We build machine-tending and test cells and want an arm of our own to put in them, working beside people.
We need a six-axis collaborative robot arm that bolts to our standard table and runs from our existing control box.

1. Carry 5 kg at the tool face. Reach 850 mm from the first axis to the tool face.
2. Turn every axis at 180°/s. The first, fourth and sixth axes turn a full 360° each way.
3. Return to a taught point within 0.05 mm.
4. Weigh no more than 22 kg, so that two fitters can place it by hand.
5. Stand upright on the table: four M8 threads on a 170 mm circle, at 45° to the arm's forward direction, and two 5 mm pins 150 mm apart along that direction, 4 mm proud. The base stays within a 210 mm circle.
6. Tool face to ISO 9409-1-50-4-M6. Beside it: a 12-pole M12 socket (24 V, 1.5 A, signals), an 8-pole M8 network socket and a teach button.
7. Supply: 48 V DC behind a 25 A fuse, 240 W in ordinary work. Our cables end in keyed M16 plugs for power and signals, and an M8 network plug.
8. No cable outside the arm.
9. Hold its position with full payload when power fails or the stop is pressed. Notice a collision and stop.
10. Work indoors in air up to 40 °C.
11. A failed drive must be exchangeable on site with hand tools, without scrapping any structure.
12. Volume: 400 arms a year for five years. Factory cost: under 5,500 euros each.
13. We are a light-metal foundry and machine shop. We cannot lay up composites, and we have no furnace for heat-treating castings.

# The design

**What 5 kg at full stretch asks**

The reach is split into a 390 mm upper arm, a 426 mm forearm offset by 150 mm, and 90 mm from wrist centre to tool face. Stretched, that is 390 + √(150² + 426²) + 90 = 932 mm.

At J2 the payload makes 5 × 9.81 × 0.93 = 46 N m. I budget 9.8 kg for everything beyond J2, centred 0.5 m out, which adds 48 N m. J3 carries 27 N m of payload and about 17 N m of arm. The arm shares are estimates until the links are weighed.

At 180°/s a joint turns at 30 rpm. With 100:1 gears, every motor runs at 3,000 rpm.

**Choices that set the layout**

| Question | Chosen | Alternative, and why it loses |
|---|---|---|
| Reduction | hollow strain-wave gear | Planetary gear: 3 arcmin of backlash at 932 mm is 0.8 mm, against 0.05 mm allowed |
| Joint sizes | four: 25, 25, 20, 17, 14, 14 | Size 25 throughout: bought module parts go from 7.9 to 13.7 kg, and the arm from 20 to about 26 kg |
| Links | hollow castings | Milled from solid: the upper arm alone needs over 20 kg of billet, and no cutter reaches round its bends |
| Link to joint | split clamp ring | Flange screws: a driver needs a hatch in every shell, which opens its section |
| Wrist | held from one side | Fork: a second cheek and bearing, though the payload tilts the J5 bearing by only 49 N × 0.104 m = 5.1 N m, and it bears 40 |

**Six modules on one pattern**

Each module is a stack round a hollow shaft: output piece, gear, motor, brake, encoder, drive board. It is screwed into the link before it, so a failed drive comes out whole.

| Joint | Static need, N m | Rated | Peak | Brake at joint |
|---|---|---|---|---|
| J1 | no gravity load when upright | 126 | 200 | 150 |
| J2 | 94 | 126 | 200 | 150 |
| J3 | 44 | 64 | 90 | 70 |
| J4 | about 6 | 31 | 68 | 30 |
| J5 | about 5 | 7.7 | 19 | 14 |
| J6 | payload's offset only | 7.7 | 19 | 14 |

The rated figure is motor torque × 100 × 0.7, or the gear's average limit if that is lower. At J2: 1.8 × 100 × 0.7 = 126 N m. J1 takes J2's module because it bears the same 94 N m as tilt, against 230 N m for its crossed rollers, and because the pieces are shared.

The wave generator is rigid, so its shaft must run true in the gear. One H5 bore in the motor housing centres both the gear and the front bearing's plate. Each piece's seats lie in line within 0.02 mm.

**Joining hollow links without a hatch**

At J1 to J4 an output flange and the link's rim form a dovetail. Two ring halves wedge them together with two M4 screws, reached from outside. At 5.5 kN per screw I estimate 15 kN on the rims, and about 330 N m of tilt before they part at J1 and J2. Friction on the rim face alone gives about 15,000 × 0.15 × 0.048 = 108 N m, so two 4 mm dowels back up the 200 N m peak. They are not opposite each other, so a link fits one way only.

From J2 outward, module screws go into threads in the as-cast alloy, two diameters long, so their tension is limited to 3 kN for M4 and 1.7 kN for M3. At J2, 12 × 3,000 × 0.15 × 0.051 = 275 N m of friction, against 200. J4 is the tightest: 8 × 1,700 × 0.15 × 0.037 = 75 N m, against 68. Scatter in tightening can use up that margin, so J4's drive must be set to a lower peak before release.

**Shells that bend round the joints**

The walls are 4 mm. Taking the upper arm's slim part as an 88 mm tube, 200 N m gives 200,000 / (π × 42² × 4) = 9 MPa; as-cast A356 yields at about 80. Stiffness governs there, so an alloy without heat treatment is enough. Fatigue at the clamp rims and bends is still to be worked out.

The forearm has an opening to reach the harness; the J5 board is plugged and tied before its module goes in. An open section twists easily, so a cast web closes it behind the cover, with one 20 mm window for the harness.

**Materials and processes at 400 a year**

| Pieces | Material | Process and what it asks |
|---|---|---|
| Shoulder, upper arm, elbow, forearm, wrist | A356 | sand cast on cores, seats milled, painted; one parting each, rounded core edges |
| Base flange, column, tool head, tool flange, J5 ring | 6061-T6 | turned, drilled or milled |
| Motor housings, bearing plates, cable tubes, clamp halves | 6061-T6 | turned; critical bores open to one side |
| Motor shafts, output flanges, wrist hub | 7075-T6 | turned, then flats or holes |
| Heat bridges, connector blocks | 6061-T6 | milled |
| Forearm cover, wrist cap | PC-ABS | injection moulded, 1° draft; the moulds are spread over 2,000 arms |
| Drive boards, tool board | FR4 | etched and assembled |

The cost aim settles three things. Links are cast from patterns, which cost less than steel dies. J1 to J3 share one drive board, shaft bearing and encoder ring. Collisions are read from motor current, without six torque sensors.

Gears with output bearings, frameless motors, brakes, encoder rings, 6805 and 6803 bearings, seals and sockets are bought.

**Cables that survive a full turn**

A cable tube turns with each output and passes through the motor shaft: 16 mm bore at J1 to J3, 11 mm beyond. Power and bus go from board to board; Ethernet runs unbroken to the tool. Ordinary work draws 240 / 48 = 5 A. Two pairs of 1.5 mm² cores feed J1 and one pair goes on to J4, for the short peaks.

Ties on both sides of a joint keep twist off the plugs. At J1 and J4 the twist spreads along the tube and the next link. J6 has no next link, so its two cables wind 3.5 turns at 49 mm inside the wrist. Unwound by one turn, the coil opens to 49 × 3.5 / 2.5 = 69 mm, inside the 76 mm bore. Its lower turns then rub on the hub boss. That is still open: the coil must be raised to start above the boss.

**Heat and the stop**

At J1 to J4 an aluminium bridge carries the power transistors' heat into the motor housing.

The brakes close by springs. A separate 48 V stop rail feeds them and enables the gate drivers, so neither firmware nor power fed back by a sinking arm can hold a brake open.

**Building and exchanging**

Each module is finished on the bench. The column takes its sockets and J1, is plugged from below, and is closed by the base flange. Then, working outward: draw the leads through the cable tube, screw it with its output flange to the gear, offer up the link, close the ring, plug and tie the next board's leads, in and out, and seat its module. At J5 three set screws hold the narrow ring on the gear's rim, and two cone-point screws draw the wrist onto its hub. The tool head, coil and cap come last.

To exchange a drive at J2 to J4, open the ring beyond it, lift the outer arm aside, draw back the Ethernet cable, take off the output flange and undo the 8 or 12 screws that it covers. A tie on every board holds the Ethernet cable too, so drawing it back past J3, J4 or J5 means taking out those modules as well. J6 comes out before J5, since one cone-point screw is reached through its seat. For J1 the arm leaves the table, because its board is unplugged from below.

**Check against the brief**

| Need | Verdict |
|---|---|
| 5 kg | met on rated torque; arm weight estimated |
| 850 mm reach | met at 932 mm with the tool pointing outward; 842 mm with it square to the stretched arm |
| 180°/s | met by motor speed; under load to be tested |
| 360° at J1, J4, J6 | met in range; J6's coil to be raised above the hub boss, then harness life to be tested |
| 0.05 mm | to be tested; gear hysteresis decides |
| 22 kg | not shown yet: about 20 kg is an estimate, too close to the limit; part masses to be added up, then the arm weighed |
| Table, 210 mm circle | met, 190 mm |
| Tool face, sockets, button | met in sizes and socket ratings; 24 V at 1.5 A from the tool board to be tested |
| 48 V, 25 A fuse, 240 W | voltage met; 20.8 A peak and 240 W to be tested; the base has keyed M16 and M8 sockets, whose poles and keying must be checked against the control box's plugs |
| No outside cable | met |
| Hold without power | brake torque 1.6 times the estimated load at J2 and J3; to be tested |
| Collision stop | to be tested, with the contact force on a person measured |
| 40 °C | to be tested |
| Drive exchange | no structure is scrapped: J5's narrow ring is held by three set screws and moves to the new gear, where a bonded one would go with the old; handling the harness on site to be tested |
| 5,500 euros | not costed; served by cast links, shared parts and no torque sensors |

Trade-offs I accept:
- The flat wrist gears allow a 5 kg load's centre only about 55 mm beyond the tool face.
- J2 has its whole range only with the elbow open; folded, the wrist would meet the base, so the controller must prevent it.
- The encoder knows one motor turn. If the backup battery fails, the joint must be levelled again.

design.py (build123d, millimetres) builds the pieces and their assembly, and ends with product, the parts list, where each made piece names the folder of its shop programs. Its other words: bodies: what moves as one, the first standing still; joins: how the copies of a body hold; joints: a tree, each at 0 in the pose drawn; couples: gears, screws, belts and cables; cables: drawn only; order: each copy with the way it comes from, and how far; show: about six seconds of the product at work; stands: false if it is held, hung or bolted down; mounted: what a wall, door or bench holds; carries: the load of its use; yearly: how many are made in a year; spec: the ratings, loads, sizes and flows of such a product; drives: what moves each axis; tools: tool points with their payload; tolerances: datums, sizes and fits that matter, by piece. Part 1 of 3:

FILE: design.py
"""850: six-axis collaborative arm, 850 mm reach, 5 kg payload, 48 V.

Six joint modules (strain-wave gear, frameless motor, brake, encoder, drive board round a cable tube) sit in hollow
links. A module is screwed into the link before it; at J1 to J4 a split ring clamps the next link to its output flange.
"""

import math
from collections import defaultdict
from functools import cache
from types import SimpleNamespace as Sizes

from build123d import *


# ---- Axes. The arm reaches toward -y; +x is its left.
SHOULDER_HEIGHT, UPPER_ARM, ELBOW_OFFSET, FOREARM, TOOL_LENGTH = 364, 390, 150, 426, 90
POSE = (0, 1.5, -28.5, 180, 12, 0)  # from the zero pose: upper arm upright, forearm hanging
RANGES = ((-360, 360), (-132, 132), (-242, 3.5), (-360, 360), (-124, 124), (-360, 360))
ELBOW_OPEN = -160  # J3 with the arm stretched
RATIO, GEAR_EFFICIENCY, JOINT_SPEED, PAYLOAD = 100, 0.7, 180, 5

# ---- Where each module is seated, along its axis
COLUMN_TOP = 149
J2_SEAT = 17.5
J3_SEAT = -8
J4_SEAT = -124
J5_SEAT = 62
J6_SEAT = -47

# ---- Fits and edges
EDGE = 0.4  # lead-in on every turned edge
PILOT = 0.08  # play of a centring spigot
SLIDE = 0.03  # play of a hub that is slid on by hand
WIDE_SLIDE = 0.06  # the same, from 50 across
FLAT_PLAY = 0.12  # across a motor shaft's driving flats; set screws lock wave generator and encoder ring
CLOSE = 0.01  # least play of the circular spline in its H5 bore, and of the wave generator on its h6 nose
IN_LINE = 0.02  # the zone in which the axes of a piece's bearing and gear seats lie
BOND = 0.06  # room for retaining compound
STATOR_BOND = 0.15  # room for epoxy, which gives as the housing warms
JOURNAL_PRESS, BEARING_PRESS, BEARING_SLIP = 0.01, 0.015, 0.015  # k5 on the shaft, N6 in the plate, H7 in the housing
DOWEL_PRESS, PLATE_PRESS = 0.02, 0.02
SEAM = 0.4  # between parts that turn past each other
PITCH = {2: 0.4, 2.5: 0.45, 3: 0.5, 4: 0.7, 5: 0.8, 6: 1, 8: 1, 12: 1, 16: 1, 20: 1}
CLEARANCE = {2: 2.4, 2.5: 2.9, 3: 3.4, 4: 4.5, 5: 5.5}
HEAD = {2: 3.8, 2.5: 4.5, 3: 5.5, 4: 7, 5: 8.5}  # ISO 4762, class 12.9, set with medium thread locker; those in the plastic cover have a dry nylon patch instead
KEY = {2: 1.5, 2.5: 2, 3: 2.5, 4: 3, 5: 4}
SET_KEY = {2.5: 1.3, 3: 1.5, 5: 2.5}
PIN_D, PIN_L, PIN_LEAD = 3, 6, 0.3  # the dowel that lets a part on one way only, and the lead-in of its hole
SLOT_TRAVEL, SLOT_PLAY = 0.6, 0.04  # of a dowel in its slot, along and across

# ---- Base
FLANGE_D, FLANGE_T, FOOT_BLEND = 190, 9, 2.5
COLUMN_FOOT = FLANGE_T + FOOT_BLEND + 0.5
MOUNT_CIRCLE, MOUNT_HOLE, MOUNT_CHAMFER = 170, 8.5, 1.25  # four M8
LOCATOR_CIRCLE, LOCATOR_D, LOCATOR_SLOT, LOCATOR_DEPTH = 150, 5, 8, 5
COLUMN_SCREWS, COLUMN_CIRCLE, COLUMN_SPIGOT, COLUMN_SINK, COLUMN_THREAD = 8, 106, 4, 5.5, 11  # M5 from below
BLOCK_W, BLOCK_H, BLOCK_T, BLOCK_Z, BLOCK_SEAT = 30, 38, 6.5, 38, 57
BLOCK_SCREWS = [(x, y) for x in (-11, 11) for y in (-15, 15)]
BLOCK_SINK, BLOCK_PORT, BLOCK_CHAMFER = 3, 18, 0.8
SOCKET_Z, SOCKET_D, SOCKET_L, SOCKET_THREAD = 35, 19, 13.5, 16
LAN_THREAD, LAN_PROUD, LAN_MOUTH, LAN_INSERT = 8, 4, 7.5, 5.4
POWER_ANGLE = 60
SIGNAL_ANGLE, LAN_ANGLE, LAN_SEAT, LAN_Z = 120, 90, 58, 51
BATTERY_Z, BATTERY_SEAT, BATTERY_THREAD, BATTERY_CAP, BATTERY_L = 28, 56, 20, 23, 60  # under the Ethernet socket

# ---- Drive boards, seen from their backs
# Toward the motor: pillars, motor plug and brake plug, all outside the brake. On the back: the sockets of the harness.
# A socket is (x, y, heading) of its mouth, the outlet (radius, angle); tube gives each cable's place in the cable tube.
# At J1 to J4 a heat bridge stands in place of the two pillars beside the MOSFETs: its front's distance from the axis, its width, and the span between its legs.
LARGE_BOARD = Sizes(name="large", d=74, hole=21, pillars="large", circle=66, pillar_angles=(0, 138, 222), motor=(31.7, 180), phase_pitch=6, phase_d=2.6, motor_plug_h=17.6,
                    brake=(32.6, 40), inlet=(17.5, 7, 0), inlet_tie=(24, 7), outlet=(22, 330), outlet_tie=6.5, power_in=(0, 24.5, 0), power_out=(-1.5, -24.5, 180),
                    tube={"trunk": (-1.5, 2.4), "lan": (2.5, 3.5), "red": (-1.5, -4), "black": (-1.5, -1)},
                    bridge=Sizes(front=19, width=52, span=25, screw_angles=(152, 208), pad=(7, 36)))
MIDDLE_BOARD = Sizes(name="middle", d=64, hole=15, pillars="large", circle=55, pillar_angles=(140, 225, 350), motor=(26.5, 180), phase_pitch=3, phase_d=1.8, motor_plug_h=17.6,
                     brake=(27.3, 265), inlet=(14.7, 2, 0), inlet_tie=(20, 2), outlet=(17, 315), outlet_tie=6, power_in=(0, 20.5, 0), power_out=None,
                     tube={"trunk": (-2.7, 0), "lan": (0, 2.4)}, bridge=Sizes(front=16, width=46, span=16, screw_angles=(155, 205), pad=(6, 24)))
SMALL_BOARD = Sizes(name="small", d=54, hole=15, pillars="small", circle=47, pillar_angles=(90, 174, 300), motor=(22.7, 45), phase_pitch=2.5, phase_d=1.3, motor_plug_h=9.8,
                    brake=(23.3, 5), inlet=(-13, -8.1, 32), inlet_tie=(12, -6.5), outlet=(15.3, 135), outlet_tie=4.5, power_in=None, power_out=None,
                    tube={"trunk": (2.7, 0), "lan": (-0.5, -2.4)}, bridge=None)
PILLARS = {"large": Sizes(screw=3, length=20, stud=5, board_screw=6), "small": Sizes(screw=2.5, length=15, stud=4, board_screw=5), "short": Sizes(screw=2.5, length=5, stud=4, board_screw=5)}
BOARD_T, READER_H, BRAKE_PLUG_H = 1.6, 0.9, 6.3  # plug heights are those of the mated pair
BRIDGE_ROOM, BRIDGE_BOSS, BRIDGE_NOTCH, BRIDGE_CORNER = 0.5, 5.5, 3.2, 2  # room round the brake; the notch ends so far inward of the motor plug's pins
BRIDGE_SCREW, BRIDGE_SCREW_L, BRIDGE_GRIP, BRIDGE_SINK_D, BRIDGE_THREAD = 2.5, 16, 11, 5, 6
PEG_D, PEG_L, PEG_PLAY, PEG_LEAD = 3, 2, 0.3, 0.5
THERMAL_PAD_T, THERMAL_GAP = 1, 0.8
POWER_PINS, POWER_PLUG, POWER_TIE = 13.5, 10, 13.5  # XT30: its pins lie so far behind the mouth; the mated plug ends, and the tie stands, so far before it
FEED_SOCKET, BATTERY_SOCKET = (32, 335), (32, 310)  # upright on the large board, for the leads from the base to J1
CORE_D, TRUNK_D, LAN_D, BATTERY_CORE_D, BATTERY_PITCH = 3, 3.6, 3, 1, 1.25
LOW_LANE, HIGH_LANE, TOP_LANE = 2.2, 5.8, 9  # over a board: cables at their plugs, the Ethernet above them, and the power on its way to the tube
TIE_W, TIE_T, TIE_HOLE = 1.8, 0.8, 2.2
BUNDLES = {"power": (2 * CORE_D, LOW_LANE + CORE_D / 2), "inlet": (TRUNK_D, HIGH_LANE + LAN_D / 2), "outlet": (TRUNK_D, LOW_LANE + TRUNK_D / 2)}  # width and height in a tie

# ---- Joint modules, along z from the face of the link that holds them
LARGE = Sizes(name="large", journal=25, bore=20, flats=23, bearing="6805", bearing_d=37, bearing_w=7, lip=1.5, plate=4, tube_d=19, tube_bore=16, boss=25,
              magnet_d=36, pole=1.5, reading_gap=0.4, cam_hub=34, set_on_flats=True, seal_d=32, seal_w=4, washer_bore=31, washer_t=0.5, washer_free=2.4, preload=165)
SMALL = Sizes(name="small", journal=17, bore=14, flats=15.8, bearing="6803", bearing_d=26, bearing_w=5, lip=1, plate=3, tube_d=13, tube_bore=11, boss=18,
              magnet_d=28, pole=1.28, reading_gap=0.3, cam_hub=27, set_on_flats=False, seal_d=23, seal_w=3, washer_bore=21, washer_t=0.35, washer_free=1.8, preload=75)
HOUSING_FLANGE, GEAR_FLANGE, SEAT_DEPTH, BOSS_H = 3, 5, 10, 4
PLATE_PLAY, TUBE_SKIM = 0.2, 0.2
O_RING_IN, O_RING_CORD, O_RING_GROOVE = 2.75, 1.5, (2, 1)  # squeezed by a fifth between the gear and the bearing plate
GUARD_LIP, GUARD_L, GUARD_PRESS = 1, 14, 0.5
WASHER_ROOM, WASHER_WAVES, WASHER_PLAY = 1.2, 4, 0.6
CAM_SCREW, ENCODER_SCREW, SET_SCREW_L = 3, 2.5, 5
ENCODER_H, ENCODER_LIP, ENCODER_SCREW_Z = 4, 0.6, 2.3
POLE_PAIRS, TRACK_PITCH = 32, 3.6  # an encoder ring's master track has poles as wide as its reader asks; the nonius track lies so far inside it
END_PLATE, LINING, LEAD_SLOT = 1.2, 2, 4


def module(kit, board, **sizes):
    """The sizes of one joint module, and the levels of its stack."""
    s = Sizes(**vars(kit), **sizes, kit=kit, board=board, pillar=PILLARS[board.pillars])
    s.rated = min(int(s.motor * RATIO * GEAR_EFFICIENCY), s.average)  # what the motor gives, or the gear bears on average
    s.flat = s.race_d == s.hub_d
    s.spigot_d, s.tube_seat, s.cup = s.stator_d + 3, s.tube_d - TUBE_SKIM, s.size * 1.25
    s.plate_z = -s.spigot - s.plate
    s.web_z = s.plate_z - s.stator_l - 1
    s.iron_z = (s.plate_z + s.web_z - s.iron_l) / 2
    s.front_bearing_z = -s.spigot - s.lip - s.bearing_w
    s.rear_bearing_z = s.web_z - s.bearing_w
    s.hub_end = s.rear_bearing_z - WASHER_ROOM - s.lip
    s.back_z = s.web_z - s.web
    s.brake_z = s.back_z - s.brake_h
    s.cam_z = 0.5 - s.spigot
    s.cam_top = s.cam_z + s.cam
    s.cam_screw_z, s.shaft_top = s.cam_top + 1.8, s.cam_top + 3.5
    s.board_z = s.back_z - s.pillar.length
    s.encoder_z = s.board_z + READER_H + s.reading_gap
    s.shaft_end = s.encoder_z + ENCODER_LIP
    s.tube_root = s.face - (BOSS_H if s.flat else 0)
    s.tube_top, s.tube_end = s.tube_root + s.tube_bond, s.board_z + GUARD_LIP / 2
    return s


# Sizes 25 to 17 are gears with a long cup, round which the crossed rollers run; size 14 is of the flat series. tilt is the moment that the rollers bear.
# Each brake holds 1.6 times what arm and payload ask of its joint or more, and stops them from full speed within the gear's peak.
S25 = module(LARGE, LARGE_BOARD, size=25, radius=59, flange_d=110, circle=102, bolts=12, bolt=4, seat_d=94, body_d=93, race_d=78, hub_d=74,
             face=33, floor=22, race_top=20, rollers=12, spigot=9, cam=9, out_circle=50, out_bolts=12, out_bolt=5, out_screw=14, tube_bond=20,
             stator_d=85, stator_bore=52, stator_l=31, iron_l=18, web=6, brake_d=58, brake_h=14, brake_circle=52, brake_screw=(3, 16), brake_grip=10.5,
             motor=1.8, average=140, peak=200, tilt=230, brake=(1.5, 6), grams=(640, 540, 210, 560, 180, 150, 8))
S20 = module(LARGE, LARGE_BOARD, size=20, radius=53, flange_d=90, circle=84, bolts=12, bolt=3, seat_d=77, body_d=77, race_d=64, hub_d=60,
             face=30, floor=19, race_top=20, rollers=12, spigot=7.5, cam=8, out_circle=42, out_bolts=12, out_bolt=4, out_screw=12, tube_bond=20,
             stator_d=70, stator_bore=43, stator_l=26, iron_l=15, web=6, brake_d=58, brake_h=14, brake_circle=52, brake_screw=(3, 16), brake_grip=10.5,
             motor=0.92, average=64, peak=90, tilt=130, brake=(0.7, 4), grams=(430, 330, 125, 305, 80, 150, 8))
S17 = module(SMALL, MIDDLE_BOARD, size=17, radius=43.5, flange_d=80, circle=74, bolts=8, bolt=3, seat_d=67, body_d=67, race_d=54, hub_d=48,
             face=28, floor=18, race_top=20, rollers=12, spigot=6, cam=7, out_circle=34, out_bolts=8, out_bolt=4, out_screw=12, tube_bond=14,
             stator_d=60, stator_bore=35, stator_l=20, iron_l=11, web=6, brake_d=46, brake_h=14, brake_circle=41, brake_screw=(2.5, 16), brake_grip=10.5,
             motor=0.45, average=51, peak=68, tilt=90, brake=(0.3, 4), grams=(340, 220, 80, 180, 50, 105, 5))
S14 = module(SMALL, SMALL_BOARD, size=14, radius=38.5, flange_d=70, circle=64, bolts=8, bolt=3, seat_d=57, body_d=54, race_d=40, hub_d=40,
             face=16, floor=8, race_top=15, rollers=10.5, spigot=3, cam=5.5, out_circle=30, out_bolts=6, out_bolt=3, out_screw=10, tube_bond=11,
             stator_d=50, stator_bore=30, stator_l=14, iron_l=8, web=4, brake_d=40, brake_h=9, brake_circle=35, brake_screw=(2, 10), brake_grip=6.4,
             motor=0.27, average=7.7, peak=19, tilt=40, brake=(0.14, 3), grams=(210, 58, 42, 80, 20, 45, 3))
MODULES = (S25, S25, S20, S17, S14, S14)

# ---- Clamp rings: two halves wedge the rims of output flange and link together, and two dowels back up the friction.
# Two M4 screws at 5.5 kN press the rims with 15 kN; those of J1 and J2 stay shut up to a tilting moment of 330 N m.
RING_W, RING_SLIT = 35, 0.6
RING_SCREW, RING_SCREW_L, RING_SCREW_IN, RING_COUNTERBORE, RING_GRIP, RING_THREAD = 4, 16, 6, 7.5, 9, 9
RING_NICK, RING_LIP = 3, 0.5  # a round-ended nick blunts the feather edge of each oval screw hole to this lip
RING_TURN = (199, 145, 230, 94)
RING_SWING = (0, 35, 180, 0)  # the first half is slid round by so much where a link is in its way
RIM_Z, RIM_LAND, RIM_IN, NECK_IN, NECK_WALL = 28, 2.5, 5.5, 10, 6
FLANGE_LAND, FLANGE_FLANK, LINK_FLANK = 4.5, 15, 45
SKIRT_Z, SKIRT_T, FLANGE_WEB, FLANGE_BACK, FLANGE_MOUTH = 12.6, 2.5, 5, 21, 2
DOWEL_ANGLES, DOWEL_D, DOWEL_L, DOWEL_IN = (45, 215), 4, 8, 12.5  # not opposite, so that a link goes on one way only
NARROW_RING_W = 10
RING_SET_SCREW, RING_SET_L, RING_SET_ANGLES = 2.5, 3, (45, 180, 315)  # they hold the narrow ring on the J5 gear's rim, between its bolts; set to 0.1 N m with medium thread locker

WALL, END_WALL, CORE_ROUND = 4, 6, 3
QUARTERS = (40, 140, 220, 320, 400)  # each section is four splines between these angles
# A row steers one section: (x, z) on the inner side of the bend, (x, z) on the outer side, half its width, and how much fuller than an ellipse each side is, in per cent.
SHOULDER_ROWS = [
    (-59, -180, 59, -180, 59, 0, 0), (-59, -168, 59, -170, 59, 0, 0), (-59, -141, 59, -155, 59, 0, 0), (-60, -122, 59, -134, 57, 0, 0),
    (-33, -116, 64, -107, 57, 0, 0), (3, -98, 90, -74, 57, 0, 0), (30, -75, 124, -29, 58, 0, 3), (32, -62, 118, 39, 59, 0, 5),
    (28, -59, 69, 59, 59, 0, 0), (23, -59, 45, 59, 59, 0, 0), (17.5, -59, 17.5, 59, 59, 0, 0)]
UPPER_ARM_ROWS = [
    (-17.5, 59, -17.5, -59, 59, 0, 0), (-22, 59, -45, -59, 59, 0, 0), (-27, 59, -70, -59, 59, 0, 0), (-31, 62, -96, -53, 57, 0, 3),
    (-30, 72, -123, -4, 53, 0, 2), (-19, 86, -97, 59, 49, 0, 0), (-2, 100, -67, 110, 46, 0, 0), (30, 118, -55, 153, 44, 0, 0),
    (49, 154, -53, 190, 44, 0, 0), (50, 216, -53, 221, 45, 0, 0), (46, 265, -53, 248, 47, 0, 0), (1, 287, -55, 276, 49, 0, 0),
    (-21, 308, -78, 310, 52, 0, 0), (-25, 326, -114, 349, 53, 0, 3), (-22, 335, -117, 418, 53, 0, 5), (-17, 337, -76, 443, 53, 0, 0),
    (-12, 337, -35, 443, 53, 0, 0), (-8, 337, -8, 443, 53, 0, 0)]
FOREARM_ROWS = [
    (-43.5, 267, 43.5, 267, 43.5, 0, 0), (-43.5, 245, 43.5, 247, 43.5, 0, 0), (-43.5, 205, 43.5, 213, 43.5, 0, 0), (-43.5, 165, 43.5, 183, 43.5, 0, 0),
    (-43.5, 143, 43.5, 170, 43.5, 0, 0), (-31, 127, 47, 156, 43, 2, 0), (15, 120, 69, 137, 43, 5, 3), (56, 101, 98, 108, 41, 7, 5),
    (75, 74, 115, 73, 39, 8, 8), (75, 49, 117, 24, 38.5, 6, 10), (73, 41, 118.5, -27, 38.5, 2, 10), (70, 38.5, 101, -38.5, 38.5, 0, 0),
    (66, 38.5, 78, -38.5, 38.5, 0, 0), (62, 38.5, 62, -38.5, 38.5, 0, 0)]
# The elbow bends in two planes: (x, y, z) on the inner side, on the outer side, and its half width as a vector.
ELBOW_SLOPE = 25
ELBOW_RUN, ELBOW_UP = Vector(0, -1, 0).rotate(Axis.X, ELBOW_SLOPE), Vector(0, 0, 1).rotate(Axis.X, ELBOW_SLOPE)
STUB_SIDE, STUB_FRONT = (Vector(0, S17.radius, 0).rotate(Axis.Z, turn) for turn in (53, 143))
ELBOW_ROWS = [
    *[(*(ELBOW_RUN * S20.radius + (a, 0, 0)), *(ELBOW_RUN * -S20.radius + (b, 0, 0)), *(ELBOW_UP * S20.radius), 0, 0) for a, b in ((27, 27), (30, 50), (33, 78))],
    (36, -50, -23, 107, 37, 9, 3, -23, 43, 0, 0), (35, -56, -26, 120, -9, -9, 7, -23, 42, 0, 0), (17, -64, -27, 83, -60, -27, -1, -22, 44, 0, 0),
    (-11, -77, -34, 46, -107, -50, -8, -21, 43, 0, 0), (-27, -108, -54, 36, -154, -58, -14, -34, 38, 0, 0),
    *[(*(STUB_SIDE + (0, -ELBOW_OFFSET, z)), *(-STUB_SIDE + (0, -ELBOW_OFFSET, z)), *(STUB_FRONT + (0, 0, rise)), 0, 0) for z, rise in ((-80, 27), (-108, 8), (J4_SEAT, 0))]]

# ---- Forearm cover: its seam in (x, z), and its screws as x and z of their rib, and y
COVER_SEAM = [(-50, 147), (-22, 146), (2, 141), (28, 131), (55, 116), (76, 94), (86, 68), (87, 48)]
COVER_CORNER = 8
COVER_GAP = 0.8  # beside a cast edge
COVER_WALL, COVER_BOSS, COVER_BOSS_ROUND, COVER_GRIP, COVER_SINK, COVER_DRAW, DRAFT = 2.5, 7.5, 0.8, 3, 5, 225, 1
COVER_SCREWS = [(-15, 147.5, (0,)), (12.5, 139.5, (-32, 32)), (61.5, 111.5, (-28, 28)), (88, 71.5, (-24, 24))]
RIB_W, RIB_H, RIB_SPOT_D, RIB_SPOT_DEPTH = 8, 8, 8.5, 1
# Behind the cover a web closes the forearm's section against twist: its middle line in (x, z), and the window to the harness
WEB_LINE = [(-50, 153.5), (-16, 153), (14, 144.5), (40, 129.5), (64, 114), (81, 94), (89.5, 73), (90.5, 58), (88, 49), (80, 45), (66, 45)]
WINDOW_AT, WINDOW_SLOPE, WINDOW_D = (0, 149.5), 16, 20

# ---- Wrist
WRIST_D, WRIST_BOTTOM, WRIST_TOP, WRIST_BLEND = 83, -58, 55, 7
CAP_H, CAP_ROUND = 15, 7
WRIST_BORE = 76
CAP_WALL, CAP_SKIRT, CAP_SEAT, CAP_BARB, CAP_FINGERS, CAP_FINGER_T, CAP_SLOT = 3, 14, 78, 0.5, 12, 1.2, 12
NOTCH_W, NOTCH_H, NOTCH_ANGLE = 8, 1.2, 180 / CAP_FINGERS  # for a blade to lift the cap, before the finger nearest the forearm
HUB_D, HUB_TOP, HUB_FLANGE_D, HUB_FLANGE_T, HUB_SINK, HUB_BOSS_D, HUB_PIN_AT, HUB_PIN_ANGLES = 40, 32, 55, 3, 4, 56, 24, (90, 260)
# Two cone points bear on one flank of their seats in the hub. Set at 2 N m they draw the wrist onto its shoulder with 3 kN, which stays shut up to 30 N m
HUB_SCREW, HUB_SCREW_L, HUB_SCREW_Z, HUB_SCREW_WAY, HUB_SEAT_D, HUB_DRAW = 5, 10, 27.5, 6, 5.6, 0.3
WAY_SPOT_D = 8  # a spot face, level with the J6 seat, from which the lower screw's way is drilled
GEAR_ROOM_D, GEAR_ROOM_Z = 71, 12

BAND_H = 25
PAD_AT, PAD_W, PAD_ANGLE, PAD_SOCKETS = 40, 40, 180, 10
BUTTON_ANGLE, BUTTON_D, BUTTON_SEAT, PORT_Z, PORT_THREAD = 240, 13, 40.5, 23, 12
SPIGOT_D, RECESS_D, RECESS_DEPTH, TOOL_CIRCLE, TOOL_PIN_D, TOOL_PIN_DEPTH = 63, 31.5, 6.5, 50, 6, 6.5
HEAD_ROOM_D, HEAD_FLOOR_Z, COLLAR_D, COLLAR_T, COLLAR_CIRCLE, COLLAR_SINK, COLLAR_PIN_ANGLE = 60, 20, 76, 5.5, 67, 3, 45
PORT_DEPTH = 13.5
HEAD_BOSS_D, HEAD_MOUTH = 17, S14.tube_top + 1  # round the cable tube, under the tool board
TOOL_BOARD_D, TOOL_BOARD_HOLE, TOOL_BOARD_CIRCLE, TOOL_PILLAR = 50, 18, 43, PILLARS["short"]
TOOL_INLET_AT, TOOL_LAN_ANGLE, TOOL_OUTLET_AT, TOOL_OUTLETS = 13, 240, 22.5, (25, 335, 100)  # plugs on the tool board
GRIP_SPOTS = {"trunk": (0, 1.9), "lan": (0, -1.9)}  # in the tube of J6
COIL_D, COIL_TURNS, COIL_FOOT, COIL_TOP = 49, 3.5, 22, 62  # the harness's service coil over the J6 board
TOOL_FACE = TOOL_LENGTH + J6_SEAT
BAND_TOP = J6_SEAT - WRIST_BOTTOM
BAND_END = BAND_TOP + BAND_H

# ---- Each module's frame in the link that holds it, and in the link that it turns
FOREARM_TOP = FOREARM + J4_SEAT
NECKS = (Pos(0, 0, COLUMN_TOP - SHOULDER_HEIGHT), Pos(J2_SEAT, 0, 0) * Rot(0, -90, 0), Pos(J3_SEAT, 0, 0) * Rot(0, 90, 0),
         Pos(0, 0, FOREARM_TOP) * Rot(180, 0, 0), Pos(J5_SEAT, 0, 0) * Rot(0, -90, 0), Pos(0, 0, J6_SEAT) * Rot(180, 0, 0))
ORIGINS = (Pos(0, 0, SHOULDER_HEIGHT), Pos(0, 0, 0), Pos(0, 0, UPPER_ARM), Pos(0, -ELBOW_OFFSET, -FOREARM), Pos(0, 0, 0), Pos(0, 0, 0))
MODULE_TURN = (0, 180, 0, -45, 0, 180)  # each board's inlet faces the way its cable comes
SEATS = [origin * neck * Rot(0, 0, turn) for origin, neck, turn in zip(ORIGINS, NECKS, MODULE_TURN)]
SENSE = (1, -1, 1, -1, 1, -1)  # a positive joint angle, about the module's z


# ======== Sketches and bodies that many pieces use

def polar(radius, angle):
    return radius * math.cos(math.radians(angle)), radius * math.sin(math.radians(angle))


def around(circle, count, start=0):
    return [polar(circle / 2, start + 360 * k / count) for k in range(count)]


def broken(points, edge=EDGE):
    """A half section (radius, z) with its square outer corners chamfered."""
    turning = sum(a[0] * b[1] - b[0] * a[1] for a, b in zip(points, points[1:] + points[:1]))
    out = []
    for before, here, after in zip(points[-1:] + points[:-1], points, points[1:] + points[:1]):
        a, b = Vector(here) - Vector(before), Vector(after) - Vector(here)
        if here[0] > 0 and abs(a.dot(b)) < 1e-6 and a.cross(b).Z * turning > 0 and min(a.length, b.length) > 2.2 * edge:
            out += [tuple(Vector(here) - a.normalized() * edge)[:2], tuple(Vector(here) + b.normalized() * edge)[:2]]
        else:
            out.append(here)
    return out


def section(points, at=Location()):
    """A half section (radius, z), to be revolved about the z of a frame."""
    with BuildSketch(Plane(at * Plane.XZ.location)) as sketch:
        Polygon(*points, align=None)
    return sketch.sketch


def ring_section(bore, d, z0, z1):
    return [(bore / 2, z0), (d / 2, z0), (d / 2, z1), (bore / 2, z1)]


def circles(d, spots, z, at=Location()):
    with BuildSketch(Plane(at).offset(z)) as sketch:
        with Locations(*spots):
            Circle(d / 2)
    return sketch.sketch


def hole_section(d, z, depth, drill, extra, lead):
    """A blind hole from z, upward if depth is positive, with its lead-in and the point of its drill."""
    way = math.copysign(1, depth)
    mouth = [(d / 2 + lead, z), (d / 2, z + way * lead)] if lead else [(d / 2, z)]
    return [(0, z), *mouth, (d / 2, z + depth), (drill / 2, z + depth), (drill / 2, z + depth + way * extra), (0, z + depth + way * (extra + 0.18 * drill))]


def blind_holes(d, spots, z, depth, at=Location(), tapped=True, lead=0):
    """Tapped holes, drilled three pitches further, or reamed ones."""
    with BuildPart() as hole:
        revolve(section(hole_section(d, z, depth, *((d - PITCH[d], 3 * PITCH[d]) if tapped else (round(d - 0.2, 1), 0.8)), lead)), Axis.Z)
    return [at * Pos(*spot) * hole.part for spot in spots]


def pressed_dowel_holes(d, spots, z, depth):
    return blind_holes(d - DOWEL_PRESS, spots, z, depth, tapped=False)


def dowel_sockets(d, spots, z, depth, at=Location()):
    """For the free ends of dowels that stand out by depth."""
    return blind_holes(d, spots, z, depth + math.copysign(0.5, depth), at, tapped=False, lead=PIN_LEAD)


def slot_frame(anchor, spot):
    """On a dowel, with x in line with the dowel or spigot that anchors the piece."""
    run = Vector(spot) - Vector(anchor)
    return Pos(*spot) * Rot(0, 0, math.degrees(math.atan2(run.Y, run.X)))


def dowel_slot(d, anchor, spot, z, depth, at=Location()):
    """For the free end of a dowel that only clocks the piece: the slot takes up the error in its distance from the anchor."""
    with BuildPart() as slot:
        with BuildSketch():
            SlotCenterToCenter(SLOT_TRAVEL, d + SLOT_PLAY)
        extrude(amount=depth + 0.5)
        with BuildSketch():
            SlotCenterToCenter(SLOT_TRAVEL, d + SLOT_PLAY + 2 * PIN_LEAD)
        extrude(amount=PIN_LEAD, taper=45)
    return at * Pos(0, 0, z) * slot_frame(anchor, spot) * slot.part


def hole_and_slot(d, spots, z, depth, at):
    """For the free ends of two dowels."""
    return [*dowel_sockets(d, spots[:1], z, depth, at), dowel_slot(d, *spots, z, depth, at)]


def axis_of(frame):
    return Axis(frame.position, Plane(frame).z_dir)


def double_d(kit, z):
    """The bore for the end of a motor shaft, with its two driving flats."""
    with BuildSketch(Plane.XY.offset(z)) as sketch:
        Circle(kit.journal / 2)
        Rectangle(2 * kit.journal, kit.flats, mode=Mode.INTERSECT)
    return sketch.sketch


def radial(angle, radius, z):
    """A frame on a round wall: z points outward, y up."""
    return Rot(0, 0, angle) * Pos(radius, 0, z) * Rot(0, 90, 0) * Rot(0, 0, 90)


def steered(rows, t):
    """The section at t (0 to 1) on the cubic B-spline that the rows steer."""
    spans = len(rows) - 3
    knots = [min(max(k - 3, 0), spans) for k in range(len(rows) + 4)]
    first = min(max(int(t * spans), 0), spans - 1)
    mix = [list(row) for row in rows[first:first + 4]]
    for level in (1, 2, 3):
        for j in range(3, level - 1, -1):
            share = (t * spans - knots[first + j]) / (knots[first + j + 4 - level] - knots[first + j])
            mix[j] = [a + (b - a) * share for a, b in zip(mix[j - 1], mix[j])]
    row = mix[3]
    return row if len(row) > 7 else [row[0], 0, row[1], row[2], 0, row[3], 0, row[4], 0, *row[5:]]


def skin_point(row, turn):
    c, s = math.cos(turn), math.sin(turn)
    full = 1 + (row[9] * (1 + c) + row[10] * (1 - c)) / 200 * math.sin(2 * turn) ** 2
    return Vector(*((row[k] + row[k + 3]) / 2 + full * (c * (row[k] - row[k + 3]) / 2 + s * row[k + 6]) for k in range(3)))


def skin(rows, wall=0.0):
    """A link's outer body, lofted through its sections; with a wall, the room inside it."""
    count, step, wires = 3 * (len(rows) - 3), 1e-4, []
    for k in sorted([*range(count + 1), *(end for extra in (0.25, 0.5, 1.5) for end in (extra, count - extra))]):
        row, before, after = (steered(rows, k / count + d) for d in (0, -step, step))
        middle = (Vector(*row[:3]) + Vector(*row[3:6])) / 2

        def spot(turn):
            outer = skin_point(row, turn)
            normal = (skin_point(after, turn) - skin_point(before, turn)).cross(skin_point(row, turn + step) - skin_point(row, turn - step))
            normal = outer - middle if k in (0, count) else normal * math.copysign(1, normal.dot(outer - middle))
            return outer - normal.normalized() * wall

        quarters = []
        for start, end in zip(QUARTERS, QUARTERS[1:]):
            turns = [math.radians(start + (end - start) * j / 6) for j in range(7)]
            ways = [(spot(t + 0.01) - spot(t - 0.01)) * 50 * (turns[1] - turns[0]) for t in (turns[0], turns[-1])]
            quarters.append(Edge.make_spline([spot(t) for t in turns], ways, parameters=list(range(7)), scale=False))
        wires.append(Wire(quarters))
    return Solid.make_loft(wires)


# ======== Base

FOOT_ARC = ((S25.radius + FOOT_BLEND, FLANGE_T), (S25.radius, FLANGE_T + FOOT_BLEND))


def base_flange_section(foot=((S25.radius, FLANGE_T),)):
    top, spigot = COLUMN_FOOT + COLUMN_SPIGOT, (S25.seat_d - PILOT) / 2
    return [*broken([(0, 0), (FLANGE_D / 2, 0), (FLANGE_D / 2, FLANGE_T), (0, FLANGE_T)], 0.8)[:-1], *foot, (S25.radius, COLUMN_FOOT), (spigot, COLUMN_FOOT),
            (spigot, top - 0.8), (spigot - 0.8, top), (0, top)]


MOUNT_HOLES = around(MOUNT_CIRCLE, 4, 45)
COLUMN_HOLES, COLUMN_PIN = around(COLUMN_CIRCLE, COLUMN_SCREWS, 22.5), [polar(COLUMN_CIRCLE / 2, 0)]


def make_base_flange():
    with BuildPart() as flange:
        revolve(section(base_flange_section()), Axis.Z)
        fillet(flange.edges().filter_by(GeomType.CIRCLE).filter_by(lambda edge: abs(edge.radius - S25.radius) < 0.01).sort_by(Axis.Z)[0], FOOT_BLEND)
        with Locations(*[(*spot, FLANGE_T) for spot in MOUNT_HOLES]):
            CounterSinkHole(MOUNT_HOLE / 2, MOUNT_HOLE / 2 + MOUNT_CHAMFER, counter_sink_angle=90)
        extrude(circles(CLEARANCE[5], COLUMN_HOLES, 0), COLUMN_FOOT, mode=Mode.SUBTRACT)
        add(dowel_sockets(PIN_D, COLUMN_PIN, COLUMN_FOOT, -PIN_L / 2), mode=Mode.SUBTRACT)
        extrude(circles(10, COLUMN_HOLES, 0), COLUMN_SINK, mode=Mode.SUBTRACT)
        with BuildSketch():
            with Locations((0, LOCATOR_CIRCLE / 2)):
                Circle(LOCATOR_D / 2)
            with Locations((0, -LOCATOR_CIRCLE / 2)):
                SlotOverall(LOCATOR_SLOT, LOCATOR_D, rotation=90)
        extrude(amount=LOCATOR_DEPTH, mode=Mode.SUBTRACT)
    return flange.part


def column_section():
    return broken(ring_section(S25.seat_d, 2 * S25.radius, COLUMN_FOOT, COLUMN_TOP))


def bolt_holes(s):
    return around(s.circle, s.bolts, 180 / s.bolts)


def seat_pin(s):
    """Between two bolts: it turns the module's inlet toward its cable."""
    return [polar(s.circle / 2, 90)]


BLOCKS = [radial(angle, BLOCK_SEAT, BLOCK_Z) for angle in (POWER_ANGLE, SIGNAL_ANGLE)]
LAN_PORT, BATTERY_PORT = radial(LAN_ANGLE, LAN_SEAT, LAN_Z), radial(LAN_ANGLE, BATTERY_SEAT, BATTERY_Z)
SOCKET_SPOT = (0, SOCKET_Z - BLOCK_Z)
BLOCK_FLAT = (BLOCK_W + 8, BLOCK_H + 0.4)
COLUMN_PORTS = ((LAN_PORT, PORT_THREAD, 15), (BATTERY_PORT, BATTERY_THREAD, BATTERY_CAP + 1))  # frame, thread, spot face


def make_column():
    with BuildPart() as column:
        revolve(section(column_section()), Axis.Z)
        add(blind_holes(S25.bolt, bolt_holes(S25), COLUMN_TOP, -SEAT_DEPTH), mode=Mode.SUBTRACT)
        add(dowel_sockets(PIN_D, seat_pin(S25), COLUMN_TOP, -PIN_L / 2), mode=Mode.SUBTRACT)
        add(blind_holes(5, COLUMN_HOLES, COLUMN_FOOT, COLUMN_THREAD), mode=Mode.SUBTRACT)
        add(pressed_dowel_holes(PIN_D, COLUMN_PIN, COLUMN_FOOT, PIN_L / 2), mode=Mode.SUBTRACT)
        for block in BLOCKS:
            with BuildSketch(Plane(block)):
                Rectangle(*BLOCK_FLAT)
            extrude(amount=3, mode=Mode.SUBTRACT)
            extrude(circles(BLOCK_PORT, [SOCKET_SPOT], 0, block), -14, mode=Mode.SUBTRACT)
            add(blind_holes(2.5, BLOCK_SCREWS, 0, -6, block), mode=Mode.SUBTRACT)
        for port, tapped, spot_face in COLUMN_PORTS:
            extrude(circles(spot_face, [(0, 0)], 0, port), 3, mode=Mode.SUBTRACT)
            extrude(circles(tapped, [(0, 0)], 0, port), -14, mode=Mode.SUBTRACT)
    return column.part


def make_connector_block():
    with BuildPart() as block:
        with BuildSketch():
            RectangleRounded(BLOCK_W, BLOCK_H, 3)
            with Locations(SOCKET_SPOT):
                Circle(SOCKET_THREAD / 2, mode=Mode.SUBTRACT)
            with Locations(*BLOCK_SCREWS):
                Circle(CLEARANCE[2.5] / 2, mode=Mode.SUBTRACT)
        extrude(amount=BLOCK_T)
        chamfer(block.faces().sort_by(Axis.Z)[-1].outer_wire().edges(), BLOCK_CHAMFER)
        extrude(circles(5, BLOCK_SCREWS, BLOCK_T), -BLOCK_SINK, mode=Mode.SUBTRACT)
    return block.part


def socket_collar(height):
    with BuildSketch() as nut:
        RegularPolygon(7, 6, major_radius=False)
        Circle(7.4, mode=Mode.INTERSECT)
        Circle(PORT_THREAD / 2 - 1, mode=Mode.SUBTRACT)
    with BuildPart() as collar:
        extrude(nut.sketch, height)
    return collar.part


def socket(d, length, thread, reach, pins, collar=0):
    """A round panel socket: barrel, keyed mouth with its contacts, and the thread that holds it."""
    with BuildPart() as body:
        revolve(section(broken([(0, -reach), (thread / 2, -reach), (thread / 2, 0), (d / 2, 0), (d / 2, length), (d / 2 - 1.5, length), (d / 2 - 1.5, length / 3), (0, length / 3)]
                               if d > thread else [(0, -reach), (d / 2, -reach), (d / 2, length), (d / 2 - 1.5, length), (d / 2 - 1.5, length / 3), (0, length / 3)])), Axis.Z)
        if collar:
            add(socket_collar(collar))
        extrude(circles(0.8 if pins > 4 else 2, around(d / 2.1, pins), length / 3), length / 2)
        with Locations((0, d / 2 - 1.6, length / 2)):
            Box(1.5, 1.4, length - 1)
    return body.part


def make_power_socket(): return socket(SOCKET_D, SOCKET_L, SOCKET_THREAD, 12, 4)
def make_signal_socket(): return socket(SOCKET_D, SOCKET_L, SOCKET_THREAD, 12, 6)
def make_tool_socket(): return socket(PORT_THREAD, 12, PORT_THREAD, 12, 12, 3)


def make_lan_socket():
    """M8 female to IEC 61076-2-104: the plug screws into the mouth, over the keyed insert."""
    floor, barrel = LAN_PROUD - LAN_MOUTH, PORT_THREAD / 2
    with BuildPart() as body:
        revolve(section(broken([(0, -12), (barrel, -12), (barrel, LAN_PROUD), (LAN_THREAD / 2, LAN_PROUD), (LAN_THREAD / 2, floor), (LAN_INSERT / 2, floor),
                                (LAN_INSERT / 2, LAN_PROUD - 1), (0, LAN_PROUD - 1)])), Axis.Z)
        add(socket_collar(1.3))
        extrude(circles(0.7, [(0, 0), *around(3.2, 7)], LAN_PROUD), -5, mode=Mode.SUBTRACT)
        with Locations((-LAN_INSERT / 2, 0, LAN_PROUD)):
            Box(1, 0.8, 2 * LAN_MOUTH - 1, mode=Mode.SUBTRACT)
    return body.part


def make_battery():
    """A tube that screws into the column from behind; a coin opens its flush cap, and the cell slides out."""
    body, neck, cap = BATTERY_THREAD / 2 - 1, BATTERY_THREAD / 2, BATTERY_CAP / 2
    with BuildPart() as pack:
        revolve(section(broken([(0, -BATTERY_L), (body, -BATTERY_L), (body, -12), (neck, -12), (neck, 0), (cap, 0), (cap, 2), (0, 2)])), Axis.Z)
        with Locations((0, 0, 2)):
            Box(14, 2, 3, mode=Mode.SUBTRACT)
    return pack.part


# ======== Joint modules: made pieces

def housing_section(s):
    """A cup: its flange lies under the gear's. One bore centres gear spigot and bearing plate; stator and rear bearing follow."""
    seat, floor = (s.seat_d - PILOT) / 2, s.rear_bearing_z - WASHER_ROOM
    hub, through, rear, stator = s.bearing_d / 2 + 2, s.washer_bore / 2, (s.bearing_d + BEARING_SLIP) / 2, (s.stator_d + STATOR_BOND) / 2
    return broken([(s.flange_d / 2, HOUSING_FLANGE), (s.flange_d / 2, 0), (seat, 0), (seat, -SEAT_DEPTH), (seat - 0.5, -SEAT_DEPTH - 1), (seat - 0.5, s.back_z),
                   (hub, s.back_z), (hub, s.hub_end), (through, s.hub_end), (through, floor), (rear, floor), (rear, s.web_z),
                   (stator - 1.5, s.web_z), (stator - 1.5, s.iron_z), (stator, s.iron_z), (stator, s.plate_z), (s.spigot_d / 2, s.plate_z), (s.spigot_d / 2, HOUSING_FLANGE)])


def web_frame(s):
    """On the back of the housing."""
    return Pos(0, 0, s.back_z) * Rot(180, 0, 0)


def brake_holes(s):
    return around(s.brake_circle, 3)


def pillar_holes(board):
    return [polar(board.circle / 2, angle) for angle in board.pillar_angles]


def bridge_posts(board):
    """The board's screws that go into the heat bridge; under each, a peg locates the bridge on the housing."""
    return [spot for spot in pillar_holes(board) if board.bridge and spot[0] < -board.bridge.front]


def pillar_spots(board):
    return [spot for spot in pillar_holes(board) if spot not in bridge_posts(board)]


def bridge_holes(board):
    return [polar(board.circle / 2, angle) for angle in board.bridge.screw_angles]


def web_threads(s):
    """What is screwed to the back of the housing: its name, thread and places."""
    return [("brake screws", s.brake_screw[0], brake_holes(s)), ("board pillars", s.pillar.screw, pillar_spots(s.board)),
            *([("heat bridge screws", BRIDGE_SCREW, bridge_holes(s.board))] if s.board.bridge else [])]


def phase_spots(board):
    """The three leads of the motor, over its plug."""
    radius, angle = board.motor
    return [tuple(Vector(radius, k * board.phase_pitch).rotate(Axis.Z, angle))[:2] for k in (-1, 0, 1)]


def motor_housing(s):
    with BuildPart() as housing:
        revolve(section(housing_section(s)), Axis.Z)
        extrude(circles(CLEARANCE[s.bolt], bolt_holes(s), 0), HOUSING_FLANGE, mode=Mode.SUBTRACT)
        extrude(circles(PIN_D - DOWEL_PRESS, seat_pin(s), 0), HOUSING_FLANGE, mode=Mode.SUBTRACT)
        for _, d, spots in web_threads(s):
            add(blind_holes(d, spots, 0, -s.web - 2 * PITCH[d], web_frame(s)), mode=Mode.SUBTRACT)
        for spot in bridge_posts(s.board):
            peg = web_frame(s) * Pos(*spot)
            revolve(section(hole_section(PEG_D + PEG_PLAY, 0, -PEG_L, PEG_D + PEG_PLAY, 0.5, PEG_LEAD), peg), axis_of(peg), mode=Mode.SUBTRACT)
        with BuildSketch(Plane(web_frame(s))):
            SlotCenterPoint(*phase_spots(s.board)[1:], LEAD_SLOT)
        extrude(amount=-s.web - 0.5, mode=Mode.SUBTRACT)
    return housing.part


def plate_section(s):
    """It holds the front bearing. A transition fit in the bore that also centres the gear; it is pressed to its shoulder, where the gear's O-ring keeps it."""
    rim, hub, seat, top = (s.spigot_d + PLATE_PRESS) / 2, s.bearing_d / 2 + 2, (s.bearing_d - BEARING_PRESS) / 2, -s.spigot
    return broken([(hub - 4, top - PLATE_PLAY), (rim, top - PLATE_PLAY), (rim, s.plate_z), (hub, s.plate_z),
                   (hub, s.front_bearing_z), (seat, s.front_bearing_z), (seat, top - s.lip), (hub - 4, top - s.lip)], 0.3)


def bearing_plate(s):
    with BuildPart() as plate:
        revolve(section(plate_section(s)), Axis.Z)
    return plate.part


def shaft_section(s):
    """Both ends are eased, so that the bearings slide up to their seats. The end faces stop wave generator and encoder ring."""
    nose, tail, journal, seat, collar = (s.journal - CLOSE) / 2, (s.journal - SLIDE) / 2, (s.journal + JOURNAL_PRESS) / 2, (s.journal + 3 - BOND) / 2, (s.journal + 5) / 2
    return broken([(s.bore / 2, s.shaft_top), (nose, s.shaft_top), (nose, -s.spigot), (journal, -s.spigot - s.lip), (journal, s.front_bearing_z), (seat, s.front_bearing_z),
                   (seat, s.iron_z), (collar, s.iron_z), (collar, s.web_z + 0.3), (seat, s.web_z + 0.3), (seat, s.web_z), (journal, s.web_z),
                   (journal, s.rear_bearing_z), (tail, s.rear_bearing_z - 1), (tail, s.shaft_end), (s.bore / 2, s.shaft_end)], 0.3)


def shaft_flats(s):
    """The lengths that drive the wave generator, and the brake disc and encoder ring."""
    return (s.cam_z - 0.3, s.shaft_top), (s.shaft_end, s.brake_z + 5)


def motor_shaft(s):
    with BuildPart() as shaft:
        revolve(section(shaft_section(s)), Axis.Z)
        for low, high in shaft_flats(s):
            with Locations(*[(0, side * ((s.flats - FLAT_PLAY) / 2 + 1), (low + high) / 2) for side in (-1, 1)]):
                Box(s.journal, 2, high - low, mode=Mode.SUBTRACT)
    return shaft.part


def neck_bore(s):
    return s.radius - NECK_IN - NECK_WALL


def tube_seat(s, top):
    """The inner side of an output piece, from its top down: cable mouth, seat of the tube, and the boss that centres it in a flat gear."""
    tube, boss = s.tube_seat / 2, (s.boss - PILOT) / 2
    return [(s.tube_bore / 2, top), (s.tube_bore / 2, s.tube_top), (tube, s.tube_top), (tube, s.tube_root), *([(boss, s.tube_root), (boss, s.face)] if s.flat else [])]


def flange_flank(s, inward):
    """A point on the back of the output flange's rim, so far in from the ring's outside."""
    return s.radius - inward, RIM_Z - FLANGE_LAND - (inward - RIM_IN) * math.tan(math.radians(FLANGE_FLANK))


def link_flank(s, inward):
    """The same on the link's rim."""
    return s.radius - inward, RIM_Z + RIM_LAND + (inward - RIM_IN) * math.tan(math.radians(LINK_FLANK))


def output_flange_section(s):
    """A dish that is centred on the gear's hub; its crown leads the link onto the dowels, and its boss holds the cable tube a diameter deep."""
    rim, pilot, hub, web, mouth = s.radius - RIM_IN, neck_bore(s) - PILOT / 2, (s.hub_d + SLIDE) / 2, s.face + FLANGE_WEB, s.tube_top + FLANGE_MOUTH
    return broken([*tube_seat(s, mouth), (hub, s.face), (hub, FLANGE_BACK), (s.radius - NECK_IN, FLANGE_BACK), flange_flank(s, NECK_IN), flange_flank(s, RIM_IN),
                   (rim, RIM_Z), (pilot, RIM_Z), (pilot, web), (s.boss / 2, web), (s.boss / 2, mouth)])


def output_holes(s):
    return around(s.out_circle, s.out_bolts)

def dowel_holes(s):
    return [polar(s.radius - DOWEL_IN, angle) for angle in DOWEL_ANGLES]


def output_flange(s):
    with BuildPart() as flange:
        revolve(section(output_flange_section(s)), Axis.Z)
        extrude(circles(CLEARANCE[s.out_bolt], output_holes(s), s.face), FLANGE_WEB, mode=Mode.SUBTRACT)
        add(pressed_dowel_holes(DOWEL_D, dowel_holes(s), RIM_Z, -DOWEL_L / 2), mode=Mode.SUBTRACT)
    return flange.part


def tube_section(s):
    """Drawn tube; its bonded end is turned and faced, so that it stands true in the motor shaft."""
    spigot, root = (s.tube_seat - BOND) / 2, s.tube_root - 0.3
    return [(s.tube_bore / 2, s.tube_end), (s.tube_d / 2, s.tube_end), (s.tube_d / 2, root - 0.5), (spigot, root), (spigot, s.tube_top - 0.15),
            (spigot - 0.15, s.tube_top), (s.tube_bore / 2, s.tube_top)]


def cable_tube(s):
    with BuildPart() as tube:
        revolve(section(tube_section(s)), Axis.Z)
    return tube.part


def clamp_groove(s):
    """From the ring's lip over the groove's root, which stays clear of the rims, to its waist."""
    return [link_flank(s, NECK_IN - 1.5), link_flank(s, RIM_IN - 0.5), flange_flank(s, RIM_IN - 0.5), flange_flank(s, NECK_IN - 0.5)]


def clamp_section(s, groove):
    return broken([(s.radius - SKIRT_T, SEAM), (s.radius, SEAM), (s.radius, RING_W - SEAM), (groove[0][0], RING_W - SEAM), *groove,
                   (groove[-1][0], SKIRT_Z), (s.radius - SKIRT_T, SKIRT_Z)])


def clamp_screw_frame(s, side):
    """On the middle of the slit; z runs along the screw, into this half."""
    return Pos(-side * (s.radius - RING_SCREW_IN), 0, RING_W / 2) * Rot(-90, 0, 0)


def clamp_nick(s):
    """The height of the nick's end over the slit."""
    return round(math.sqrt(s.radius ** 2 - (s.radius - RING_SCREW_IN + RING_COUNTERBORE / 2 + RING_LIP) ** 2), 1)


def clamp_half(s):
    with BuildPart() as half:
        revolve(section(clamp_section(s, clamp_groove(s))), Axis.Z, 180)
        split(bisect_by=Plane.XZ.offset(-RING_SLIT / 2), keep=Keep.BOTTOM)
        extrude(circles(CLEARANCE[RING_SCREW], [(0, 0)], 0, clamp_screw_frame(s, 1)), RING_GRIP, mode=Mode.SUBTRACT)
        extrude(circles(RING_COUNTERBORE, [(0, 0)], RING_GRIP, clamp_screw_frame(s, 1)), s.radius, mode=Mode.SUBTRACT)
        with BuildSketch(Plane.YZ.offset(RING_SCREW_IN - s.radius)):
            with Locations((clamp_nick(s) + RING_COUNTERBORE / 2, RING_W / 2)):
                SlotOverall(RING_COUNTERBORE, RING_NICK)
        extrude(amount=-RING_SCREW_IN, mode=Mode.SUBTRACT)
        add(blind_holes(RING_SCREW, [(0, 0)], 0, RING_THREAD, clamp_screw_frame(s, -1)), mode=Mode.SUBTRACT)
    return half.part


def socket_frame(x, y, heading):
    """At a socket's mouth on the board; x points out of it."""
    return Pos(x, y) * Rot(0, 0, heading)


def outlet(board):
    """The trunk's outlet socket, which faces the trunk's place in the tube."""
    mouth = polar(*board.outlet)
    run = Vector(board.tube["trunk"]) - Vector(mouth)
    return *mouth, math.degrees(math.atan2(run.Y, run.X))


def ties(board):
    """Each cable is tied clear of its mated plug: the bundle, and a frame with x along it."""
    return [("inlet", Pos(*board.inlet_tie)), ("outlet", socket_frame(*outlet(board)) * Pos(board.outlet_tie, 0)),
            *[("power", socket_frame(*mouth) * Pos(POWER_TIE, 0)) for mouth in (board.power_in, board.power_out) if mouth]]


def tie_holes(board):
    return [[tuple((frame * Pos(0, side * (BUNDLES[bundle][0] + TIE_T) / 2)).position)[:2] for side in (-1, 1)] for bundle, frame in ties(board)]


def drive_board(board):
    with BuildPart() as card:
        with BuildSketch():
            Circle(board.d / 2)
            Circle(board.hole / 2, mode=Mode.SUBTRACT)
            with Locations(*pillar_holes(board)):
                Circle((PILLARS[board.pillars].screw + 0.2) / 2, mode=Mode.SUBTRACT)
            with Locations(*[spot for pair in tie_holes(board) for spot in pair]):
                Circle(TIE_HOLE / 2, mode=Mode.SUBTRACT)
        extrude(amount=BOARD_T)
    return card.part


def bridge_outline(board):
    with BuildSketch() as outline:
        Circle(board.d / 2)
        with Locations((-board.bridge.front, 0)):
            Rectangle(board.d, board.bridge.width, align=(Align.MAX, Align.CENTER), mode=Mode.INTERSECT)
    return outline.sketch


def heat_bridge(s):
    """It spans the brake and the motor plug, and leads the MOSFETs' heat from the thermal pad down two legs into the motor housing."""
    board, span, deck, arch = s.board, s.board.bridge.span, s.pillar.length - THERMAL_GAP, s.brake_h + BRIDGE_ROOM
    with BuildPart() as bridge:
        extrude(bridge_outline(board), deck)
        with BuildSketch():
            Circle(s.brake_d / 2 + BRIDGE_ROOM)
            Rectangle(2 * board.d, span)
        extrude(amount=arch, mode=Mode.SUBTRACT)
        with BuildSketch(Plane.XY.offset(arch)):
            with Locations((BRIDGE_NOTCH - board.motor[0], 0)):
                RectangleRounded(board.d, span, BRIDGE_CORNER, align=(Align.MAX, Align.CENTER))
        extrude(amount=deck - arch, mode=Mode.SUBTRACT)
        extrude(circles(BRIDGE_BOSS, bridge_posts(board), deck), THERMAL_GAP)
        extrude(circles(PEG_D, bridge_posts(board), 0), -PEG_L)
        add(blind_holes(s.pillar.screw, bridge_posts(board), s.pillar.length, -BRIDGE_THREAD), mode=Mode.SUBTRACT)
        extrude(circles(CLEARANCE[BRIDGE_SCREW], bridge_holes(board), 0), BRIDGE_GRIP, mode=Mode.SUBTRACT)
        extrude(circles(BRIDGE_SINK_D, bridge_holes(board), BRIDGE_GRIP), deck - BRIDGE_GRIP, mode=Mode.SUBTRACT)
    return bridge.part


# ======== Joint modules: bought pieces

def circular_spline(s):
    """The gear's fixed part: flange, toothed ring, and the outer race of the crossed roller bearing with its rollers."""
    race, spigot, top, teeth = s.race_d / 2 + 0.05, (s.spigot_d - CLOSE) / 2, HOUSING_FLANGE + GEAR_FLANGE, s.cam_top + 1.5
    width, depth = O_RING_GROOVE
    with BuildPart() as ring:
        revolve(section(broken([
            (s.cup + 0.05, -s.spigot), (spigot, -s.spigot), (spigot, HOUSING_FLANGE), (s.flange_d / 2, HOUSING_FLANGE), (s.flange_d / 2, top),
            (s.body_d / 2, top), (s.body_d / 2, s.race_top), (s.race_d / 2 + 3, s.race_top), (s.race_d / 2 + 3, s.race_top - 2), (race, s.race_top - 2),
            (race, s.rollers + 2), (race - 2, s.rollers), (race, s.rollers - 2), (race, teeth), (s.cup + 0.05, teeth)], 0.3)), Axis.Z)
        revolve(section(ring_section(o_ring_d(s) - width, o_ring_d(s) + width, -s.spigot, depth - s.spigot)), Axis.Z, mode=Mode.SUBTRACT)
        extrude(circles(CLEARANCE[s.bolt], bolt_holes(s), HOUSING_FLANGE), GEAR_FLANGE, mode=Mode.SUBTRACT)
    return ring.part


def flexspline(s):
    """The gear's output: the thin cup and the inner race that it is bolted to, with the seat of the input seal in its floor."""
    race, bore, foot = s.race_d / 2, s.journal / 2 + 0.5, s.cam_top + 2.5
    lower = [(race, s.floor)] if s.flat else [(s.cup + 0.6, s.floor), (s.cup + 0.6, foot), (race, foot)]
    upper = [] if s.flat else [(race, s.race_top + 0.5), (s.hub_d / 2, s.race_top + 0.5)]
    with BuildPart() as output:
        revolve(section(broken([
            (s.cup - 0.5, s.cam_z), (s.cup, s.cam_z), (s.cup, s.floor), *lower, (race, s.rollers - 2), (race - 2, s.rollers), (race, s.rollers + 2), *upper, (s.hub_d / 2, s.face),
            (bore, s.face), (bore, s.floor + s.seal_w), (s.seal_d / 2, s.floor + s.seal_w), (s.seal_d / 2, s.floor), (s.cup - 0.5, s.floor)], 0.3)), Axis.Z)
        extrude(circles(s.out_bolt, output_holes(s), s.face), s.floor + 1 - s.face, mode=Mode.SUBTRACT)
    return output.part


def shaft_screws(kit, z):
    """Frames on the tops of two opposed set screws. The flats drive; on the small shaft the wall under them is thin, and the screws bear on its round."""
    across, first = (kit.flats - FLAT_PLAY, 90) if kit.set_on_flats else (kit.journal - SLIDE, 0)
    return [radial(angle, across / 2 + SET_SCREW_L, z) for angle in (first, first + 180)]


def cam_screws(s):
    return shaft_screws(s, s.cam_screw_z)


def encoder_screw(kit):
    return shaft_screws(kit, ENCODER_SCREW_Z)[0]


def wave_generator(s):
    """The oval cam with its flexible bearing, drawn round; simplified. Its hub stops on the shaft's end, and its ground sleeve runs in the input seal."""
    rim, hub, sleeve, shoulder, top = s.cup - 0.55, s.cam_hub / 2, s.journal / 2, s.shaft_top + 1, s.floor + s.seal_w + 0.3
    with BuildPart() as cam:
        revolve(section(broken([(s.bore / 2, s.cam_z), (rim, s.cam_z), (rim, s.cam_top), (hub, s.cam_top), (hub, shoulder), (sleeve, shoulder), (sleeve, top), (s.bore / 2, top)], 0.3)), Axis.Z)
        revolve(section(ring_section(2 * rim - 6, 2 * rim - 2.4, s.cam_top - 1, s.cam_top)), Axis.Z, mode=Mode.SUBTRACT)
        extrude(double_d(s, s.cam_z), s.shaft_top - s.cam_z, mode=Mode.SUBTRACT)
        for frame in cam_screws(s):
            extrude(circles(CAM_SCREW, [(0, 0)], 1, frame), -SET_SCREW_L - 2, mode=Mode.SUBTRACT)
    return cam.part


def lip_seal(shaft_d, d, back, width):
    """Its back is at z = back, and its lip faces the grease below."""
    shaft, bore = shaft_d / 2, d / 2 + 0.1
    with BuildPart() as seal:
        revolve(section([(bore, back), (bore, back - width), (bore - 0.8, back - width), (bore - 0.8, back - 0.7), (shaft + 1, back - 0.7),
                         (shaft + 0.4, back - width + 0.2), (shaft - 0.1, back - width + 0.5), (shaft + 0.5, back)]), Axis.Z)
    return seal.part


def output_seal(s):
    return lip_seal(s.race_d, s.race_d + 6, s.race_top, 2)


def input_seal(kit):
    """It keeps the gear's grease out of the hollow shaft, and so off brake and encoder."""
    return lip_seal(kit.journal, kit.seal_d, kit.seal_w, kit.seal_w)


def o_ring_d(s):
    return s.spigot_d - 2 * O_RING_IN


def o_ring(s):
    with BuildPart() as ring:
        Torus(o_ring_d(s) / 2, O_RING_CORD / 2)
    return ring.part


def stator(s):
    """A stack of laminations with twelve coils."""
    inner, outer = s.stator_bore / 2 + 1.5, s.stator_d / 2 - 3
    with BuildPart() as wound:
        revolve(section(broken(ring_section(s.stator_bore, s.stator_d, s.iron_z, s.iron_z + s.iron_l), 0.3)), Axis.Z)
        with BuildSketch(Plane.YZ.offset(inner)) as coil:
            with Locations((0, s.iron_z + s.iron_l / 2)):
                RectangleRounded(inner / 2, s.stator_l, inner / 6)
        with PolarLocations(0, 12):
            add(Solid.extrude(coil.face().moved(Plane.YZ.offset(inner).location), (outer - inner, 0, 0)))
    return wound.part


def rotor(s):
    """A steel yoke with ten magnets."""
    magnets = s.stator_bore / 2 - 0.5
    with BuildPart() as yoke:
        revolve(section(broken(ring_section(s.journal + 3, 2 * magnets, s.iron_z, s.iron_z + s.iron_l))), Axis.Z)
        with Locations((0, 0, s.iron_z + s.iron_l / 2)), PolarLocations(magnets, 10):
            Box(4, 1.5, s.iron_l, mode=Mode.SUBTRACT)
    return yoke.part


def bearing_ring(kit, outer):
    """The row of balls is drawn as a ridge of the outer ring, in the groove of the inner one"""
    parting, middle = (kit.journal + 0.32 * (kit.bearing_d - kit.journal)) / 2 + 0.05 * outer, kit.bearing_w / 2
    seat = (kit.bearing_d if outer else kit.journal) / 2
    with BuildPart() as ring:
        revolve(section(broken([(seat, 0), (seat, kit.bearing_w), (parting, kit.bearing_w), (parting, middle + 0.7), (parting - 0.6, middle), (parting, middle - 0.7), (parting, 0)], 0.3)), Axis.Z)
    return ring.part


def wave_washer(kit):
    """A gapped wave spring, drawn 0.2 into the rear bearing's outer ring, which it preloads."""
    outer, rise, steps = (kit.bearing_d - WASHER_PLAY) / 2, WASHER_ROOM + 0.2 - kit.washer_t, 8 * WASHER_WAVES
    with BuildPart() as washer:
        for k in range(steps):
            angle = 360 * (k + 0.5) / steps
            with BuildSketch(Plane(Rot(0, 0, angle) * Plane.XZ.location)):
                with Locations((outer, rise * math.sin(math.radians(WASHER_WAVES * (angle - 180 / steps) / 2)) ** 2)):
                    Rectangle(outer - kit.washer_bore / 2, kit.washer_t, align=(Align.MAX, Align.MIN))
        loft()
    return washer.part


def brake_room(s):
    """The radius of the room for the friction disc, inside the screws."""
    return (s.brake_circle - HEAD[s.brake_screw[0]]) / 2 - 0.75
